Our server and workstation customers own many M.2 NVMe SSDs, but their machines have 2.5 inch U.2 bays. We want an M.2 NVMe to U.2 adapter: a closed 2.5 inch case that takes one customer-supplied M.2 card and behaves as a U.2 drive.

1. Volume: 1,500 a year.
2. Outline to SFF-8201, for 9.5 mm bays: 69.85 ±0.25 mm wide, 9.5 ±0.2 mm high, 100.45 mm long at most.
3. M3 mounting holes 14.0 and 90.6 mm from the plug end. Side holes: 3.0 mm above the bottom, taking 3.0 mm of screw. Bottom holes: 61.72 mm apart across the case, taking 2.5 mm.
4. SFF-8639 plug, its tongue centred 4.8 mm left of the centre line (seen from above, plug end nearest), tongue top 3.5 mm above the bottom. Plugging and unplugging take up to 60 N. Some hosts do this live.
5. Key M cards, 22 mm wide and 0.8 mm thick, 30, 42, 60 or 80 mm long, with parts up to 1.5 mm high on top and 1.35 mm underneath.
6. Four PCIe 4.0 lanes at full rate, plus the management bus (3.3 V at the host, 1.8 V at the card).
7. The host gives 12 V; the card needs 3.3 V ±5% at up to 2.5 A.
8. The card's controller stays below 80 °C at that load, in 35 °C host air moving at 3 m/s along the outside.
9. A thumb pressing the closed case with 100 N leaves no dent.
10. Customers change the card on a bench with one small screwdriver and at most four screws. The case must not close the wrong way round.
11. At most 100 g without the card.
12. Middle of the market: cost matters, but buyers will pay for a solid, cool-running case.

We have a general machine shop and assembly benches. Suppliers cover sheet metal, castings, mouldings, extrusions, circuit boards, die-cut goods, plating and anodising, and catalogue hardware.

**Design reasoning**

**Twenty millimetres of spare length, and very little height**

An 80 mm card can't lie across a 69.85 mm case, so it lies lengthwise. I make the case 100.2 mm long, which leaves 20.2 mm for plug, socket, card fixing and end wall. The card's contact edge sits 15.25 mm from the plug end and its tail at 95.25 mm.

Height is tighter. The tongue height is given, and a straddle-mount plug, which grips the edge of the circuit board, puts a 1 mm board at 2.2 to 3.2 mm above the bottom. A 3.2 mm high M.2 socket carries the card 1.48 mm above the board, at 4.68 to 5.48 mm. With the cover's inside at 7.6 mm, there is 2.12 mm above the card; with the floor at 2.5 mm, 2.18 mm below. A socket 1 mm taller would move the ceiling to 8.6 mm, and 1 mm of roof would then make the case 9.6 mm, with 0.1 mm of the allowed height left.

The obvious layout is one board as long as the case, with the card fixed to it. It needs about five times the area of six-layer board. It also leaves only 1.48 − 1.35 = 0.13 mm under a double-sided card, with FR4 between those chips and the metal. I stop the board at 24.3 mm, and at 21.5 mm under the card, so the rest of the card faces the aluminium floor. The price is that the tray now sets the distance from socket to card fixing.

**Holding four lengths of card**

Fixed pillars up to the card's underside would be simplest, but the three for shorter cards would hit the chips under a longer one. I keep four low bosses in the floor, tops at 2.98 mm. That is 1.7 mm under the card and clears 1.35 mm chips by 0.35 mm. A movable brass post fills the gap. Its 0.9 mm groove slides over the card's end notch, and an M2 screw through it clamps it on the chosen boss. A plain spacer would have to be balanced under the card while the socket's springs push the card up; the grooved one travels with the card. It is loose once its screw is out, so the customer keeps a finger on it.

**Getting 8 W out without a fan**

The card takes 3.3 × 2.5 = 8.25 W. A linear regulator from 12 V would waste another 8.7 × 2.5 = 22 W, so the board carries a switching converter with a 3.3 µH, 5 A inductor. I estimate its loss at under 1 W, giving about 9 W in all.

The closed case has about 0.0172 m² of outside surface. At 3 m/s I take 20 W/m²K, so the rise is 9 / (20 × 0.0172) = 26 K and the case runs near 61 °C. A 1 mm pad of 3 W/m K silicone joins the chips to the cover. Over a 1.4 mm high, 16 mm square controller it is squeezed to 0.72 mm, which adds 0.00072 / (3 × 0.000256) × 8.25 = 8 K even if all the heat goes upwards. The controller then sits near 69 °C.

A card pressed only from above would bow away from its pad, so I back it from below. A second 1 mm pad sticks to the floor, and a loose 1.5 mm pad lies on it. Together they are 2.5 mm in a 2.18 mm gap, a 13% squeeze. At a modulus of 0.1 MPa over 1,090 mm² that is about 14 N, close to what the upper pad returns through the chips. For a double-sided card the customer lifts out the loose pad, and 1.35 mm chips squeeze the fixed one by 17%. All three pads share one outline and so one steel-rule die.

**Tray and cover**

Both are 6061-T6 aluminium, anodised dark grey. Steel has nearly three times the density and would break the mass limit at these thicknesses. Die casting needs tooling that 1,500 a year pays back slowly. The tray is milled from flat bar in two set-ups, with the side holes drilled and tapped between them. That asks for inside corners a cutter can make: 1.7 mm radius in the pocket, 0.4 mm at the floor. Boss tops and threads are masked from the anodising, so that the card's ground reaches the case through the post.

The cover's top has one section along its length, so the cover is sawn from an extrusion and its flutes need no milling. Its nine flutes are 0.9 mm deep, leave 1 mm of roof and take out about 10 g. They add only about 4% to the top's area, so I don't count on them for cooling.

Four corner screws in the cover, plus the card's screw, would make five. I use two, near the middle of the sides, and let the tray's corner bosses do the locating. They stand 1 mm above the rim and enter half-round seats in the cover with 0.075 mm of play. The bosses follow the mounting holes, whose middle is 2.2 mm off the middle of the case, so a reversed cover misses its seats by 4.4 mm.

**The plug's 60 N**

Pushed in, the plug's body bears on the end of the board's notch. Pulled out, it hangs on two solder anchors of 1.8 × 5 mm: 60 / 18 = 3.3 MPa. The board passes the force to the tray through three M2 screws. A fourth, at the front left, would fall on the edge of the plug's opening. By moments across the board the single left screw takes 60 × 35.66 / 61.72 = 35 N, or 17 MPa on its 2.07 mm² stress area.

**Board, bought parts and assembly**

The four lanes run directly from plug to socket as 85 ohm pairs beside ground planes, with no logic between. A translator joins the two management-bus voltages; like the tracks, the planes and the converter's chip, it isn't drawn in the program. For live plugging, the plug's ground and precharge contacts lead the rest by 0.5 mm. Plug, socket, inductor and M2 wafer-head screws are bought. All six screws share one thread and one cross recess, in two lengths.

The board is soldered and tested at 12 V, then screwed into the tray. The floor pads go in. The post goes on the card, the card enters the socket at about 25°, is pressed level and screwed down. The cover, with its own pad stuck in, goes on last. We ship without a card, with the post screwed to the rear boss.

**Check against the brief**

- Outline: met, 69.85 × 100.2 × 9.5 mm.
- Mounting holes: met for position (14.0 and 90.6 mm) and screw depth (4.5 mm at the side, 6 mm from below). Side and bottom holes cross inside each boss, so a host can use only one set at a time. A side screw has 2.6 mm of unbroken thread, a bottom screw only 1.1 mm, about two turns; the torque these bear must be worked out before release.
- Plug position: met, tongue 4.8 mm left and its top at 3.5 mm. 60 N: the stresses in solder and screws are low, but the soldered joint is to be tested.
- Cards: all four lengths and both part heights fit. A chip at the full 1.5 mm would squeeze the upper pad by 38% if the card didn't bow, and one only 1.0 mm high relies on the lower pads to lift it. Both are to be tested.
- PCIe 4.0, management bus, live plugging: to be tested.
- 3.3 V ±5% at 2.5 A: designed for 3 A, to be tested.
- Controller below 80 °C: about 69 °C by estimate, taking the whole case as equally warm. The spread of heat through the thin roof and across the rim must fit in the other 11 K; that is to be worked out, then tested. At half the air speed the case alone reaches about 72 °C, and a busy card may throttle.
- 100 N thumb: treating the roof as a 1 mm plate on a 61.7 mm span, about 160 MPa, and 250 MPa where it thins to 0.8 mm. Yield is typically 276 MPa, but only 240 MPa is guaranteed in an extrusion, so this isn't met yet. The flutes must become 0.2 mm shallower, which leaves 1 mm there and adds about 3 g. The tray's 1.2 mm floor under the board needs its own sum. The roof will lean on the card through the pad, so this is to be tested with a card fitted.
- Card change: met, three screws and one screwdriver. Reversed cover: refused.
- Mass: about 94 g without the card, being 87 g if the pads were plain silicone and about 7 g for their ceramic filler. The undrawn board parts and a thicker roof must share the 6 g left, so the limit stays open until they are added up.
- Volume: suits these processes. Cost: not costed.

design.py (build123d, millimetres) builds the pieces and their assembly, and ends with product, the parts list, where each made piece names the folder of its shop programs. Its other words: bodies: what moves as one, the first standing still; joins: how the copies of a body hold; joints: a tree, each at 0 in the pose drawn; after: joints that move first; holds_by: the pair that keeps a setting, or hand, or load; loose: taken away before the rest moves; flexible: thin and springy; order: each copy with the way it comes from, and how far; show: about six seconds of the product at work; comes_out: pulls right out; beside: lies by the product; flexes: a piece that bends as the hinge; bends: pressed aside as the other moves; yearly: how many are made in a year; spec: the ratings, loads, sizes and flows of such a product; turn: leaves its place by turning; tools: tool points with their payload.

FILE: design.py
from math import cos, radians, sin

from build123d import *


# Case: outline and M3 holes to SFF-8201; y = 0 is the plug end, and heights count from the case's bottom
WIDTH, LENGTH, HEIGHT = 69.85, 100.2, 9.5
HOLE_X, HOLE_YS, SIDE_HOLE_Z = 30.86, (14, 90.6), 3
M2, M2_PITCH, M2_CLEAR, M2_LEAD_IN = 2, 0.4, 2.4, 2.5
M3, M3_PITCH, SIDE_THREAD, SIDE_PILOT = 3, 0.5, 4.5, 5.3
M3_LEAD_IN = 3.75  # countersinks in the bottom
RIM, WALL, FLOOR = 5, 1.5, 2.5
CORNER_R, POCKET_R, FLOOR_R, EDGE = 0.6, 1.7, 0.4, 0.2
BOSS_D, BOSS_TOP, LUG_Y, LEAD_IN = 5, 6, 46.5, 0.3
MOUTH_W, MOUTH_DEPTH, MOUTH_R = 52, 8.5, 3.5
BAY_END = 24.6  # the board lies in a shallow bay of the floor
WELL_W, WELL_END, WELL_FLOOR = 55, 23, 1.2  # room under the board, between its two ledges

# Cover
FLUTES, FLUTE_PITCH, FLUTE_R, FLUTE_DEPTH, CREST_R = 9, 7.6, 7, 0.9, 1.5
COUNTERBORE_D, SCREW_SEAT = 5, 7.2
COVER_WALL, CEILING, COVER_LUG_D = 1.35, 7.6, 7  # its pocket
SEAT_D, SEAT_EDGE_R = BOSS_D + 0.15, 0.5  # half-round seats in its side walls locate it on the tray's bosses
SPOT_DEPTH = 0.2  # spot faces clear the SSD screw's head and mark where the pad's holes go
ASIDE = 120

# Thermal pads, from one die, with holes that clear the post. A thin one sticks in the cover and another on the floor.
# The lower pad lies on that one and fills the room under a single-sided card; for a double-sided card it is lifted out.
PAD_W, PAD_L, PAD_R, PAD_Y, PAD_HOLE_D = 17, 69, 1, 57.5, 6
PAD_T, LOWER_PAD_T = 1, 1.5

# Board
BOARD_Z, BOARD_T, BOARD_PLAY, BOARD_R = 2.2, 1, 0.3, 1
BOARD_TOP = BOARD_Z + BOARD_T
BOARD_FRONT, BOARD_HOLE_D = 0.7, 2.2
BOARD_SCREWS = [(HOLE_X, 4), (HOLE_X, 21), (-HOLE_X, 21)]
RELIEF_W, RELIEF_Y = 27, 21.5
INDUCTOR_AT, INDUCTOR_W, INDUCTOR_H, INDUCTOR_FLANGE = (24, 13.3), 4, 3, 0.7

# U.2 plug to SFF-8639, placed by SFF-8223
PLUG_X, PLUG_W, PLUG_BOTTOM, PLUG_TOP = -4.8, 42.73, 0.3, 4.7
TONGUE_W, TONGUE_T, TONGUE_TOP, TONGUE_TIP, TONGUE_ROOT = 33.39, 1.23, 3.5, 0.3, 5
KEY_X, KEY_W, KEY_T = 5.08, 4.9, 1.1
BODY_W, BODY_FRONT, PLUG_BACK, PLUG_TAIL = 44.4, 1.2, 7.2, 9
GUIDE_W, GUIDE_WALL, PILLAR_W = 2.7, 0.8, 4.7
EARS_W, EAR_W, EAR_T, EAR_FRONT, EAR_END = 50.5, 4, 1.1, 1.4, 7.6
JAW_TOP = BOARD_Z - 0.15  # the lower ears leave room for the thickest board
ANCHOR_W, ANCHOR_L, ANCHOR_X, ANCHOR_Y = 1.8, 5, 23.9, 4
FINE_PITCH, WIDE_PITCH, TAIL_T = 0.8, 1.27, 0.15
UPPER_ROW = [f"{row}{n}" for row, first, last in (("E", 7, 16), ("S", 8, 28), ("E", 17, 25)) for n in range(first, last + 1)]
UPPER_PINS = {pin: (19.5 - i) * FINE_PITCH for i, pin in enumerate(UPPER_ROW)}
KEY_PINS = {f"E{n}": KEY_X + (3.5 - n) * FINE_PITCH for n in range(1, 7)}
WIDE_PINS = ({f"S{n}": KEY_X + (9.5 - n) * WIDE_PITCH for n in range(1, 8)}
             | {f"P{n}": KEY_X - (1.5 + n) * WIDE_PITCH for n in range(1, 16)})
GROUND_PINS = "S1 S4 S7 S8 S11 S14 S16 S19 S22 S25 S28 E9 E12 E15 E19 E22 P4 P5 P6 P12".split()

# Socket and card to PCIe M.2, key M; the socket's origin lies on the board, between its pegs
SOCKET_X, SOCKET_Y = -6, 17
SOCKET_W, SOCKET_H, SOCKET_BACK, SOCKET_FRONT = 21.9, 3.2, -4.8, 2
PEGS = [(10, 1.1), (-10, 1.6)]
ODD_ROW, EVEN_ROW, HOLD_DOWN_X, HOLD_DOWN_Y = -5.275, 2.275, 10.35, -4.5
SOCKET_PINS = {n: (38 - n) * 0.25 for n in range(1, 76) if not 59 <= n <= 66}
ODD_XS, EVEN_XS = ([x for n, x in SOCKET_PINS.items() if n % 2 == row] for row in (1, 0))
CONTACT_W, CONTACT_PRESS, SHANK_H = 0.2, 0.1, 2
CARD_W, CARD_T, CARD_LIFT, CARD_EDGE, CARD_LENGTHS = 22, 0.8, 1.48, -1.75, (30, 42, 60, 80)
TAB_W, TAB_L, CARD_KEY_X, CARD_KEY_W, CARD_KEY_L, NOTCH_D = 19.85, 4, -6.125, 1.2, 3.5, 3.5
CARD_Z, CARD_TILT, CARD_PIVOT = BOARD_TOP + CARD_LIFT, 25, -0.2

# Grooved post, alike at both ends, and screws
POST_D, POST_FLANGE, POST_EDGE = 4.8, 1.6, 0.15
POST_NECK, POST_GROOVE, POST_BORE = 3.3, 0.9, M2_CLEAR  # the groove takes the card's notch
POST_H = 2 * POST_FLANGE + POST_GROOVE
POST_Z = CARD_Z + CARD_T + POST_FLANGE - POST_H  # contacts and pads press the card's ground pad up against the upper flange
HEAD_H, LONG_HEAD_D, SHORT_HEAD_D = 0.5, 4, 4.5
LONG_SCREW, SHORT_SCREW = 7, 3  # lengths bought to +0/-0.2, so that no tip passes the bottom

BOSSES = [(side * HOLE_X, y) for side in (1, -1) for y in HOLE_YS]
LUGS = [(side * HOLE_X, LUG_Y) for side in (1, -1)]
POST_BOSSES = [(SOCKET_X, SOCKET_Y + CARD_EDGE + length) for length in CARD_LENGTHS]  # under the card
PAD_HOLES = [(0, y - PAD_Y) for x, y in POST_BOSSES[:-1]]
FROM_FRONT, ON_BASE = (Align.CENTER, Align.MIN), (Align.CENTER, Align.CENTER, Align.MIN)


def pair(x):
    return x, -x


def blocks(width, y0, y1, z0, z1, xs=(0,), mode=Mode.ADD):
    """Equal boxes, one centred on each of xs."""
    with Locations(*[(x, (y0 + y1) / 2, (z0 + z1) / 2) for x in xs]):
        Box(width, y1 - y0, z1 - z0, mode=mode)


def cover_outline():
    with BuildSketch() as outline:
        RectangleRounded(WIDTH, LENGTH, CORNER_R, align=FROM_FRONT)
    return outline.sketch


def tray_outline():
    with BuildSketch() as outline:
        add(cover_outline())
        with Locations((PLUG_X, 0)):
            RectangleRounded(MOUTH_W, 2 * MOUTH_DEPTH, MOUTH_R, mode=Mode.SUBTRACT)
    return outline.sketch


def pocket(wall, lugs, end=LENGTH, rear_lug=None, lug_d=BOSS_D, width=WIDTH - 2 * WALL):
    """The room inside the walls, with round lugs that blend into them."""
    end = min(end, LENGTH - wall)
    with BuildSketch() as room:
        with Locations((0, wall)):
            Rectangle(width, end - wall, align=FROM_FRONT)
        for x, y in lugs:
            SlotCenterPoint((2 * x, y), (x, y), lug_d, mode=Mode.SUBTRACT)
        if rear_lug:
            SlotCenterPoint((rear_lug[0], LENGTH), rear_lug, lug_d, mode=Mode.SUBTRACT)
        fillet([v for v in room.vertices() if abs(v.X) > width / 2 - 0.01 or v.Y > end - 0.01], POCKET_R)
    return room.sketch


def tray_floor():
    with BuildSketch() as floor:
        add(pocket(WALL, BOSSES + LUGS, rear_lug=POST_BOSSES[-1]))
        with Locations(*POST_BOSSES[:-1]):
            Circle(BOSS_D / 2, mode=Mode.SUBTRACT)
    return floor.sketch


def board_bay():
    return pocket(WALL, BOSSES[::2], BAY_END)


def board_well():
    with BuildSketch() as well:
        with Locations((0, WALL)):
            RectangleRounded(WELL_W, WELL_END - WALL, POCKET_R, align=FROM_FRONT)
    return well.sketch


def make_tray():
    with BuildPart() as hollow:
        extrude(Plane.XY.offset(FLOOR) * tray_floor(), RIM)
        fillet(hollow.edges().group_by(Axis.Z)[0], FLOOR_R)
        extrude(Plane.XY.offset(POST_Z) * pocket(WALL, BOSSES + LUGS), RIM)
    with BuildPart() as tray:
        extrude(tray_outline(), RIM)
        chamfer(tray.faces().filter_by(Axis.Z).edges(), EDGE)
        add(hollow.part, mode=Mode.SUBTRACT)
        extrude(Plane.XY.offset(BOARD_Z) * board_bay(), RIM, mode=Mode.SUBTRACT)
        extrude(Plane.XY.offset(WELL_FLOOR) * board_well(), RIM, mode=Mode.SUBTRACT)
        for x, y in BOSSES:
            with Locations(Location((x, y, RIM), 0 if x > 0 else 180)):
                Cylinder(BOSS_D / 2, BOSS_TOP - RIM, align=ON_BASE)
        chamfer(tray.edges().group_by(Axis.Z)[-1], LEAD_IN)
        with Locations(*[Plane((x, y, 0), z_dir=(0, 0, -1)) for x, y in BOSSES]):
            CounterSinkHole(M3 / 2, M3_LEAD_IN / 2, counter_sink_angle=90)
        with Locations(*[(x, y, RIM) for x, y in LUGS]):
            CounterSinkHole(M2 / 2, M2_LEAD_IN / 2, counter_sink_angle=90)
        with Locations(*BOARD_SCREWS, *POST_BOSSES):
            Hole(M2 / 2)
        with Locations(*[Plane((x / HOLE_X * WIDTH / 2, y, SIDE_HOLE_Z), z_dir=(x, 0, 0)) for x, y in BOSSES]):
            CounterBoreHole((M3 - M3_PITCH) / 2, M3 / 2, SIDE_THREAD, SIDE_PILOT)
    return tray.part


def flutes():
    """The arcs of the cover's fluted top, in x and z."""
    with BuildSketch() as arcs:
        with Locations((0, HEIGHT - FLUTE_DEPTH + FLUTE_R)), GridLocations(FLUTE_PITCH, 0, FLUTES, 1):
            Circle(FLUTE_R)
        fillet(arcs.vertices().group_by(Axis.Y)[0], CREST_R)
    return arcs.sketch


def cover_room():
    return pocket(COVER_WALL, LUGS, lug_d=COVER_LUG_D, width=2 * HOLE_X)


def cover_pocket():
    with BuildSketch() as room:
        add(cover_room())
        with Locations(*BOSSES):
            Circle(SEAT_D / 2)
        fillet([v for v in room.vertices() if abs(abs(v.X) - HOLE_X) < 0.01 and min(abs(v.Y - y) for y in HOLE_YS) < BOSS_D], SEAT_EDGE_R)
    return room.sketch


def make_cover():
    with BuildPart() as cover:
        extrude(Plane.XY.offset(RIM) * cover_outline(), HEIGHT - RIM)
        chamfer(cover.faces().filter_by(Axis.Z).edges(), EDGE)
        extrude(Plane.XZ * flutes(), LENGTH, dir=(0, 1, 0), mode=Mode.SUBTRACT)
        extrude(Plane.XY.offset(RIM) * cover_pocket(), CEILING - RIM, mode=Mode.SUBTRACT)
        with Locations(*[(x, y, HEIGHT) for x, y in LUGS]):
            CounterBoreHole(M2_CLEAR / 2, COUNTERBORE_D / 2, HEIGHT - SCREW_SEAT)
        with Locations(*[(x, y, CEILING) for x, y in POST_BOSSES]):
            Cylinder(PAD_HOLE_D / 2, SPOT_DEPTH, align=ON_BASE, mode=Mode.SUBTRACT)
    return cover.part


def make_pad(thickness=PAD_T):
    with BuildPart() as pad:
        with BuildSketch():
            RectangleRounded(PAD_W, PAD_L, PAD_R)
            with Locations(*PAD_HOLES):
                Circle(PAD_HOLE_D / 2, mode=Mode.SUBTRACT)
        extrude(amount=thickness)
    return pad.part


def board_outline():
    tabs, notch = MOUTH_W - 2 * BOARD_PLAY, BODY_W + 2 * BOARD_PLAY
    with BuildSketch() as outline:
        offset(board_bay(), -BOARD_PLAY)
        with Locations((PLUG_X, BOARD_FRONT)):
            Rectangle(tabs, PLUG_BACK - BOARD_FRONT, align=FROM_FRONT)
            Rectangle(notch, PLUG_BACK - BOARD_FRONT, align=FROM_FRONT, mode=Mode.SUBTRACT)
        with Locations((SOCKET_X, RELIEF_Y)):
            Rectangle(RELIEF_W, BAY_END, align=FROM_FRONT, mode=Mode.SUBTRACT)
        for middle, width, radius in ((SOCKET_X, RELIEF_W, BOARD_R), (PLUG_X, tabs, BOARD_R / 2), (PLUG_X, notch, BOARD_R / 2)):
            fillet([v for v in outline.vertices() if abs(abs(v.X - middle) - width / 2) < 0.001 and v.Y > WALL], radius)
    return outline.sketch


def make_board():
    with BuildPart() as board:
        extrude(board_outline(), BOARD_T)
        with Locations(*BOARD_SCREWS):
            Hole(BOARD_HOLE_D / 2)
        for x, d in PEGS:
            with Locations((SOCKET_X + x, SOCKET_Y)):
                Hole(d / 2)
    return board.part


def make_post():
    with BuildPart() as post:
        with BuildSketch(Plane.XZ) as section:
            with Locations((POST_BORE / 2, 0)):
                Rectangle((POST_D - POST_BORE) / 2, POST_H, align=Align.MIN)
            chamfer(section.vertices().group_by(Axis.X)[-1], POST_EDGE)
            with Locations((POST_NECK / 2, POST_FLANGE)):
                Rectangle(POST_D, POST_GROOVE, align=Align.MIN, mode=Mode.SUBTRACT)
        revolve(axis=Axis.Z)
    return post.part


def make_plug():
    """Housing of the straddle-mount plug: its ears take the board between them."""
    guide_x, ear_x = (PLUG_W - GUIDE_W) / 2, (EARS_W - EAR_W) / 2
    with BuildPart() as plug:
        blocks(TONGUE_W, TONGUE_TIP, TONGUE_ROOT, TONGUE_TOP - TONGUE_T, TONGUE_TOP)
        blocks(KEY_W, TONGUE_TIP, TONGUE_ROOT, TONGUE_TOP - TONGUE_T - KEY_T, TONGUE_TOP, [KEY_X])
        chamfer(plug.faces().sort_by(Axis.Y)[0].edges(), 0.25)
        blocks(BODY_W, TONGUE_ROOT, PLUG_BACK, PLUG_BOTTOM, PLUG_TOP)
        blocks(GUIDE_W, 0, TONGUE_ROOT, PLUG_BOTTOM, PLUG_TOP, pair(guide_x))
        blocks(1, BODY_FRONT, PLUG_BACK, PLUG_BOTTOM, PLUG_TOP, pair(BODY_W / 2 - 0.5))
        blocks(EAR_W, EAR_FRONT, EAR_END, PLUG_TOP - EAR_T, PLUG_TOP, pair(ear_x))
        blocks(EAR_W - 1, EAR_FRONT, PLUG_BACK, JAW_TOP - GUIDE_WALL, JAW_TOP, pair(ear_x))
        chamfer(plug.edges().filter_by(Axis.X).filter_by_position(Axis.Z, JAW_TOP - 0.01, JAW_TOP + 0.01).group_by(Axis.Y)[-1], LEAD_IN)
        blocks(PILLAR_W, PLUG_BACK, PLUG_TAIL, BOARD_TOP, PLUG_TOP, pair((BODY_W - PILLAR_W) / 2))
        # channels for the receptacle's guide posts
        blocks(GUIDE_W, 0, TONGUE_ROOT, PLUG_BOTTOM + GUIDE_WALL, TONGUE_TOP, pair(guide_x - GUIDE_WALL), Mode.SUBTRACT)
        blocks(1.1, 0, TONGUE_ROOT, TONGUE_TOP, PLUG_TOP - 0.5, pair(guide_x), Mode.SUBTRACT)
    return plug.part


def make_plug_contacts():
    """The 68 blades, ground and precharge longest, with their tails and the two solder anchors."""
    proud, under = 0.05, TONGUE_TOP - TONGUE_T
    with BuildPart() as contacts:
        for pins, width, z in ((UPPER_PINS, 0.45, TONGUE_TOP), (WIDE_PINS, 0.85, under - proud), (KEY_PINS, 0.45, under - KEY_T - proud)):
            for setback, early in ((0.4, True), (0.9, False)):
                xs = [x for pin, x in pins.items() if (pin in GROUND_PINS + ["P7", "P13"]) == early]
                if xs:
                    blocks(width, TONGUE_TIP + setback, TONGUE_ROOT, z, z + proud, xs)
        blocks(0.35, PLUG_BACK, PLUG_TAIL, BOARD_TOP, BOARD_TOP + TAIL_T, UPPER_PINS.values())
        blocks(0.35, PLUG_BACK, PLUG_TAIL, BOARD_Z - TAIL_T, BOARD_Z, (WIDE_PINS | KEY_PINS).values())
        blocks(ANCHOR_W, ANCHOR_Y - ANCHOR_L / 2, ANCHOR_Y + ANCHOR_L / 2, BOARD_TOP, PLUG_TOP - EAR_T, pair(ANCHOR_X))
    return contacts.part


def make_socket():
    """Housing; floor and roof of the slot are ramped, so that the card goes in tilted."""
    back, low, high = CARD_EDGE - 0.1, CARD_LIFT, CARD_LIFT + CARD_T
    with BuildPart() as socket:
        blocks(SOCKET_W, SOCKET_BACK, SOCKET_FRONT, 0, SOCKET_H)
        fillet(socket.edges().filter_by(Axis.X).group_by(Axis.Z)[-1].sort_by(Axis.Y)[-1], 0.6)
        with BuildSketch(Plane.YZ):
            Polygon((back, low - 0.8), (-1.6, low - 0.8), (0, low), (SOCKET_FRONT, low), (SOCKET_FRONT, SOCKET_H),
                    (1.4, SOCKET_H), (-0.4, high), (back, high), align=None)
        extrude(amount=TAB_W / 2 + 0.075, both=True, mode=Mode.SUBTRACT)
        blocks(CARD_KEY_W - 0.1, SOCKET_BACK, 0.8, 0, SOCKET_H, [CARD_KEY_X])
        # a groove for each contact
        blocks(CONTACT_W + 0.05, SOCKET_BACK, 0, SHANK_H - 0.1, SHANK_H + 0.1, ODD_XS, Mode.SUBTRACT)
        blocks(CONTACT_W + 0.05, SOCKET_BACK + 1, 0, SHANK_H, SOCKET_H - 0.3, ODD_XS, Mode.SUBTRACT)
        blocks(CONTACT_W + 0.05, -0.2, SOCKET_FRONT, 0, CARD_LIFT, EVEN_XS, Mode.SUBTRACT)
        for z in (0.3, 1.8):  # core windows behind the key
            blocks(0.5, SOCKET_BACK, SOCKET_BACK + 1, z, z + 0.9, [CARD_KEY_X + x for x in pair(0.45)], Mode.SUBTRACT)
        for x, d in PEGS:
            with Locations((x, 0, -0.4)):
                Cylinder(d / 2 - 0.05, 0.8)
    return socket.part


def make_socket_contacts():
    """The 67 spring contacts and two hold-downs. The upper row presses behind the lower, so a level card bends both."""
    mid, back = TAIL_T / 2, SOCKET_BACK - TAIL_T / 2
    upper = [(ODD_ROW - 0.5, mid), (back, mid), (back, SHANK_H), (-3.6, SHANK_H), (-2.8, 2.8), (-1.6, 2.8),
             (-0.8, CARD_LIFT + CARD_T + mid - CONTACT_PRESS), (-0.3, 2.6)]  # inside the housing
    lower = [(EVEN_ROW + 0.5, mid), (1.7, mid), (1.7, 0.8), (0.5, CARD_LIFT - mid + CONTACT_PRESS), (0, 1.2)]
    springs = []
    for bends in (upper, lower):
        with BuildPart() as spring:
            with BuildSketch(Plane.YZ):
                with BuildLine():
                    offset(Polyline(*bends), mid)
                make_face()
            extrude(amount=CONTACT_W / 2, both=True)
        springs.append(spring.part)
    with BuildPart() as contacts:
        for xs, spring in zip((ODD_XS, EVEN_XS), springs):
            with Locations(*[(x, 0) for x in xs]):
                add(spring)
        blocks(0.3, SOCKET_BACK - TAIL_T, SOCKET_BACK, 0, SOCKET_H - 0.4, pair(HOLD_DOWN_X))
        blocks(0.9, ODD_ROW - 0.3, SOCKET_BACK, 0, TAIL_T, pair(HOLD_DOWN_X))
    return contacts.part


def make_inductor():
    """Drum core of iron alloy with a resin-coated winding."""
    with BuildPart() as inductor:
        for z, corner in ((0, 0.4), (INDUCTOR_H - INDUCTOR_FLANGE, 0.9)):
            with BuildSketch(Plane.XY.offset(z)) as flange:
                Rectangle(INDUCTOR_W, INDUCTOR_W)
                chamfer(flange.vertices(), corner)
            extrude(amount=INDUCTOR_FLANGE)
        Cylinder(INDUCTOR_W / 2 - 0.1, INDUCTOR_H, align=ON_BASE)
    return inductor.part


def on_card(parts):
    """Packages on top of the card: x, y, width, length, height."""
    for x, y, width, length, height in parts:
        blocks(width, y - length / 2, y + length / 2, CARD_T, CARD_T + height, [x])


def make_ssd():
    """The card with its cache, two flash chips, regulator and coils."""
    with BuildPart() as ssd:
        blocks(TAB_W, 0, TAB_L, 0, CARD_T)
        blocks(CARD_W, TAB_L, CARD_LENGTHS[-1], 0, CARD_T)
        blocks(CARD_KEY_W, 0, CARD_KEY_L, 0, CARD_T, [CARD_KEY_X], Mode.SUBTRACT)
        with Locations((0, CARD_LENGTHS[-1])):
            Hole(NOTCH_D / 2)
        on_card([(-4.6, 33.7, 9.5, 14, 1), (0.2, 52, 11.5, 13, 1.35), (0.2, 66.3, 11.5, 13, 1.35),
                 (6.7, 39, 3.5, 3.5, 0.6), (5, 32.5, 2, 2.5, 1), (5, 35.7, 2, 1.6, 0.8), (-9, 43.5, 1.6, 1.6, 0.5)])
    return ssd.part


def make_ssd_controller():
    with BuildPart() as controller:
        on_card([(-0.8, 16, 16, 16, 1.4)])
    return controller.part


def make_ssd_capacitors():
    with BuildPart() as capacitors:
        on_card([(2, 32 + 3 * i, 0.8, 1.6, 0.7) for i in range(4)] + [(-1.2 + 3 * i, 5.2, 0.9, 0.6, 0.3) for i in range(4)])
        on_card([(x, y, 0.8, 1.6, 0.7) for x, y in ((7, 28.5), (8, 34), (9.4, 36), (7.2, 43), (8.8, 43.5), (4.3, 42.2), (-6.8, 6.7))])
    return capacitors.part


def make_screw(length, head_d):
    """M2 wafer-head screw with a cross recess."""
    with BuildPart() as screw:
        Cylinder(head_d / 2, HEAD_H, align=ON_BASE)
        fillet(screw.edges().sort_by(Axis.Z)[-1], HEAD_H / 2)
        Cylinder(M2 / 2, length, align=(Align.CENTER, Align.CENTER, Align.MAX))
        with BuildSketch(Plane.XY.offset(HEAD_H)):
            Rectangle(1.8, 0.45)
            Rectangle(0.45, 1.8)
        extrude(amount=-0.7, taper=10, mode=Mode.SUBTRACT)
    return screw.part

if __name__ == "__main__":
    long_screw, short_screw = make_screw(LONG_SCREW, LONG_HEAD_D), make_screw(SHORT_SCREW, SHORT_HEAD_D)
    pad = make_pad()
    at_plug = Location((PLUG_X, 0, 0))
    at_socket = Location((SOCKET_X, SOCKET_Y, BOARD_TOP))
    at_card = at_socket * Location((0, CARD_EDGE, CARD_LIFT))
    at_post = Location((*POST_BOSSES[-1], POST_Z))
    aside = Location((ASIDE, LENGTH, -RIM), (0, 0, 180))
    assembly = Compound(children=[
        Location() * make_tray(),  # Tray-1
        Location((0, 0, BOARD_Z)) * make_board(),  # Board-1
        *[Location((x, y, BOARD_TOP)) * short_screw for x, y in BOARD_SCREWS],  # Board screw
        Location((*INDUCTOR_AT, BOARD_TOP)) * make_inductor(),  # Inductor-1
        at_plug * make_plug(),  # U.2 plug-1
        at_plug * make_plug_contacts(),  # U.2 plug contacts-1
        at_socket * make_socket(),  # M.2 socket-1
        at_socket * make_socket_contacts(),  # M.2 socket contacts-1
        Location((SOCKET_X, PAD_Y, FLOOR)) * pad,  # Thermal pad-2
        Location((SOCKET_X, PAD_Y, FLOOR + PAD_T)) * make_pad(LOWER_PAD_T),  # Lower thermal pad-1
        at_card * make_ssd(),  # SSD-1
        at_card * make_ssd_controller(),  # SSD controller-1
        at_card * make_ssd_capacitors(),  # SSD capacitors-1
        at_post * make_post(),  # Post-1
        at_post * Location((0, 0, POST_H)) * long_screw,  # SSD screw-1
        aside * make_cover(),  # Cover-1
        aside * Location((SOCKET_X, PAD_Y, CEILING - PAD_T)) * pad,  # Thermal pad-1
        *[aside * Location((x, y, RIM + LONG_SCREW)) * long_screw for x, y in LUGS],  # Cover screw
    ])


def wafer_screw(length, finish):
    return {"bought": f"wafer head screw M2x{length}, cross recess, thread lock patch", "material": "steel", "finish": finish,
            "threads": [{"male": True, "d": M2, "pitch": M2_PITCH, "from": [0, 0, 0], "to": [0, 0, -length]}]}


PLUG = {"bought": "U.2 plug SFF-8639, 68 contacts, straddle mount"}
SOCKET = {"bought": "M.2 socket, key M, 3.2 high, PCIe 4.0"}
SSD = {"bought": "M.2 2280 NVMe SSD 8 W", "prop": True}
UP, TILTED = [0, 0, 1], [0, cos(radians(CARD_TILT)), sin(radians(CARD_TILT))]
SLOT = {"at": [SOCKET_X, SOCKET_Y + CARD_PIVOT, CARD_Z + CARD_T / 2], "axis": [1, 0, 0]}
SSD_COPIES = ["SSD-1", "SSD controller-1", "SSD capacitors-1"]
UNSCREWED = 360 * 40 / M2_PITCH
SCREWED_HOME = SCREW_SEAT - RIM - LONG_SCREW
TURNED_HOME = 360 * SCREWED_HOME / M2_PITCH

product = {
    "name": "M.2 NVMe to U.2 adapter",
    "yearly": 1500,
    "pieces": {
        "Tray": {"folder": "tray", "material": "aluminium 6061-T6", "finish": "#4a4b50 anodised"},
        "Cover": {"folder": "cover", "material": "aluminium 6061-T6", "finish": "#4a4b50 anodised"},
        "Board": {"folder": "board", "material": "FR4", "finish": "black"},
        "Post": {"folder": "post", "material": "brass C360", "finish": "brass"},
        # The pads are tacky, ceramic-filled gap filler of 3 W/m K with a modulus of 0.1 MPa
        "Thermal pad": {"folder": "pad", "material": "silicone", "finish": "grey rubber"},
        "Lower thermal pad": {"folder": "lower_pad", "material": "silicone", "finish": "grey rubber"},
        "Inductor": {"bought": "power inductor 4 x 4 x 3, metal alloy core, 3.3 uH, 5 A, saturates at 6 A", "material": "iron alloy",
                     "finish": "dark grey plastic", "grams": 0.2},
        "U.2 plug": PLUG | {"material": "LCP", "finish": "dark grey plastic", "grams": 1.5},
        "U.2 plug contacts": PLUG | {"material": "phosphor bronze", "finish": "gold"},
        "M.2 socket": SOCKET | {"material": "LCP", "finish": "dark grey plastic", "grams": 0.6},
        "M.2 socket contacts": SOCKET | {"material": "phosphor bronze", "finish": "gold", "flexible": True},
        "SSD": SSD | {"material": "FR4", "finish": "black plastic", "grams": 6},
        "SSD controller": SSD | {"material": "copper", "finish": "nickel", "grams": 1.5},
        "SSD capacitors": SSD | {"material": "ceramic", "finish": "#c09a78 plastic", "grams": 0.1},
        "Board screw": wafer_screw(SHORT_SCREW, "nickel"),
        "SSD screw": wafer_screw(LONG_SCREW, "blackened steel"),
        "Cover screw": wafer_screw(LONG_SCREW, "blackened steel"),
    },
    # The post is not fast to the card: it rides in the notch until the screw clamps it on its boss
    "bodies": {"case": ["Tray-1"], "ssd": SSD_COPIES + ["Post-1"], "ssd screw": ["SSD screw-1"],
               "cover": ["Cover-1", "Thermal pad-1"], "screw 1": ["Cover screw-1"], "screw 2": ["Cover screw-2"]},
    # Each thin pad sticks by its own adhesive face; the lower pad only clings by its tack
    "joins": [["U.2 plug contacts-1", "Board-1", "solder"], ["M.2 socket contacts-1", "Board-1", "solder"],
              ["Inductor-1", "Board-1", "solder"], ["Thermal pad-1", "Cover-1", "glue"], ["Thermal pad-2", "Tray-1", "glue"],
              ["Lower thermal pad-1", "Thermal pad-2", "rests"]],
    "joints": [
        {"name": "ssd screw", "type": "screw", "on": "case", "moves": "ssd screw", "at": [*POST_BOSSES[-1], POST_Z], "axis": UP,
         "pitch": M2_PITCH, "range": [0, UNSCREWED], "comes_out": True},
        # The card pivots between two rows of spring contacts. A finger holds it level against them and the lower pad
        # until the screw is in; unscrewed, it springs up and pulls right out along its length
        {"name": "ssd", "type": "hinge", "on": "case", "moves": "ssd", **SLOT, "range": [0, CARD_TILT],
         "after": {"ssd screw": UNSCREWED}, "holds_by": "hand", "flexes": "M.2 socket contacts-1"},
        # The cover has no pivot: a hand carries it over and sets it on the four bosses and the rim, where its two screws hold it
        {"name": "cover", "type": "turn-slide", "on": "case", "moves": "cover", "at": [ASIDE / 2, LENGTH / 2, 0], "axis": UP,
         "range": {"slide": [0, 50], "turn": [0, 180]}, "after": {"cover.slide": 20}, "loose": True},
        # Its screws are loose only while it is off; on the tray they run 12 turns into the tapped lugs
        *[{"name": f"screw {n}", "type": "turn-slide", "on": "cover", "moves": f"screw {n}", "at": [ASIDE - x, LENGTH - y, 0],
           "axis": UP, "range": {"slide": [SCREWED_HOME, 0], "turn": [TURNED_HOME, 0]}, "loose": True} for n, (x, y) in enumerate(LUGS, 1)],
    ],
    "bends": [["M.2 socket contacts-1", "SSD-1"]],
    "beside": ["Cover screw-1", "Cover screw-2"],
    "order": [
        {"put": ["Tray-1"]},
        {"group": "board", "steps": [{"put": ["Board-1"]},
                                     {"put": ["Inductor-1"], "from": UP, "travel": 10},
                                     {"put": ["M.2 socket-1", "M.2 socket contacts-1"], "from": UP, "travel": 10},
                                     {"put": ["U.2 plug-1", "U.2 plug contacts-1"], "from": [0, -1, 0], "travel": 15}]},
        {"put": ["@board"], "from": UP, "travel": 15},
        {"put": ["Board screw-1", "Board screw-2", "Board screw-3"], "from": UP, "travel": 10},
        {"put": ["Thermal pad-2"], "from": UP, "travel": 10},
        {"put": ["Lower thermal pad-1"], "from": UP, "travel": 10},
        {"group": "ssd", "steps": [{"put": SSD_COPIES}, {"put": ["Post-1"], "from": [0, 1, 0], "travel": 10}]},
        {"put": ["@ssd"], "turn": SLOT | {"angle": CARD_TILT}, "from": TILTED, "travel": 15},
        {"put": ["SSD screw-1"], "from": UP, "travel": 12},
        {"group": "cover", "steps": [{"put": ["Cover-1"]}, {"put": ["Thermal pad-1"], "from": [0, 0, -1], "travel": 10}]},
        {"put": ["@cover"], "from": UP, "travel": 20},
        {"put": ["Cover screw-1", "Cover screw-2"], "from": UP, "travel": 12},
    ],
    "show": [
        {"move": {"ssd screw": UNSCREWED}, "seconds": 0.7},
        {"move": {"ssd": CARD_TILT}, "seconds": 0.8},
        {"move": {"ssd": 0}, "seconds": 0.8},
        {"move": {"ssd screw": 0}, "seconds": 0.7},
        {"move": {"cover.slide": 25}, "seconds": 0.5},
        {"move": {"cover.turn": 180}, "seconds": 1.2},
        {"move": {"cover.slide": RIM}, "seconds": 0.7},
        {"move": {f"screw {n}.{way}": end for n in (1, 2) for way, end in (("slide", SCREWED_HOME), ("turn", TURNED_HOME))}, "seconds": 1},
    ],
    "spec": {"volts": 12, "watts": 11, "grams": 95,  # at 3 A, and with the SSD
             "mates": [["Tray-1", "drive 2.5"], ["SSD-1", "M.2 card"], ["U.2 plug-1", "SFF-8639"]],
             # Latch, handle and the four M3 screws belong to the host's caddy, which is what a hand grips
             "swap": {"pull": [0, 1, 0], "grip": "Tray-1", "tools": True},
             # No air enters the case: the host's air passes outside it, along the flutes; in slower air a busy SSD throttles
             "air": {"in": [0, 1, 0], "watts": 11, "rise": 10, "m_s": 3},
             # Plugging into the host, pulling the card, and a thumb on the cover
             "loads": [{"on": "U.2 plug-1", "newtons": 60, "way": [0, 1, 0]}, {"on": "M.2 socket-1", "newtons": 25, "way": [0, 1, 0]},
                       {"on": "Cover-1", "newtons": 100, "way": [0, 0, -1], "at": [ASIDE, LENGTH / 2, HEIGHT - FLUTE_DEPTH - RIM]}]},
}
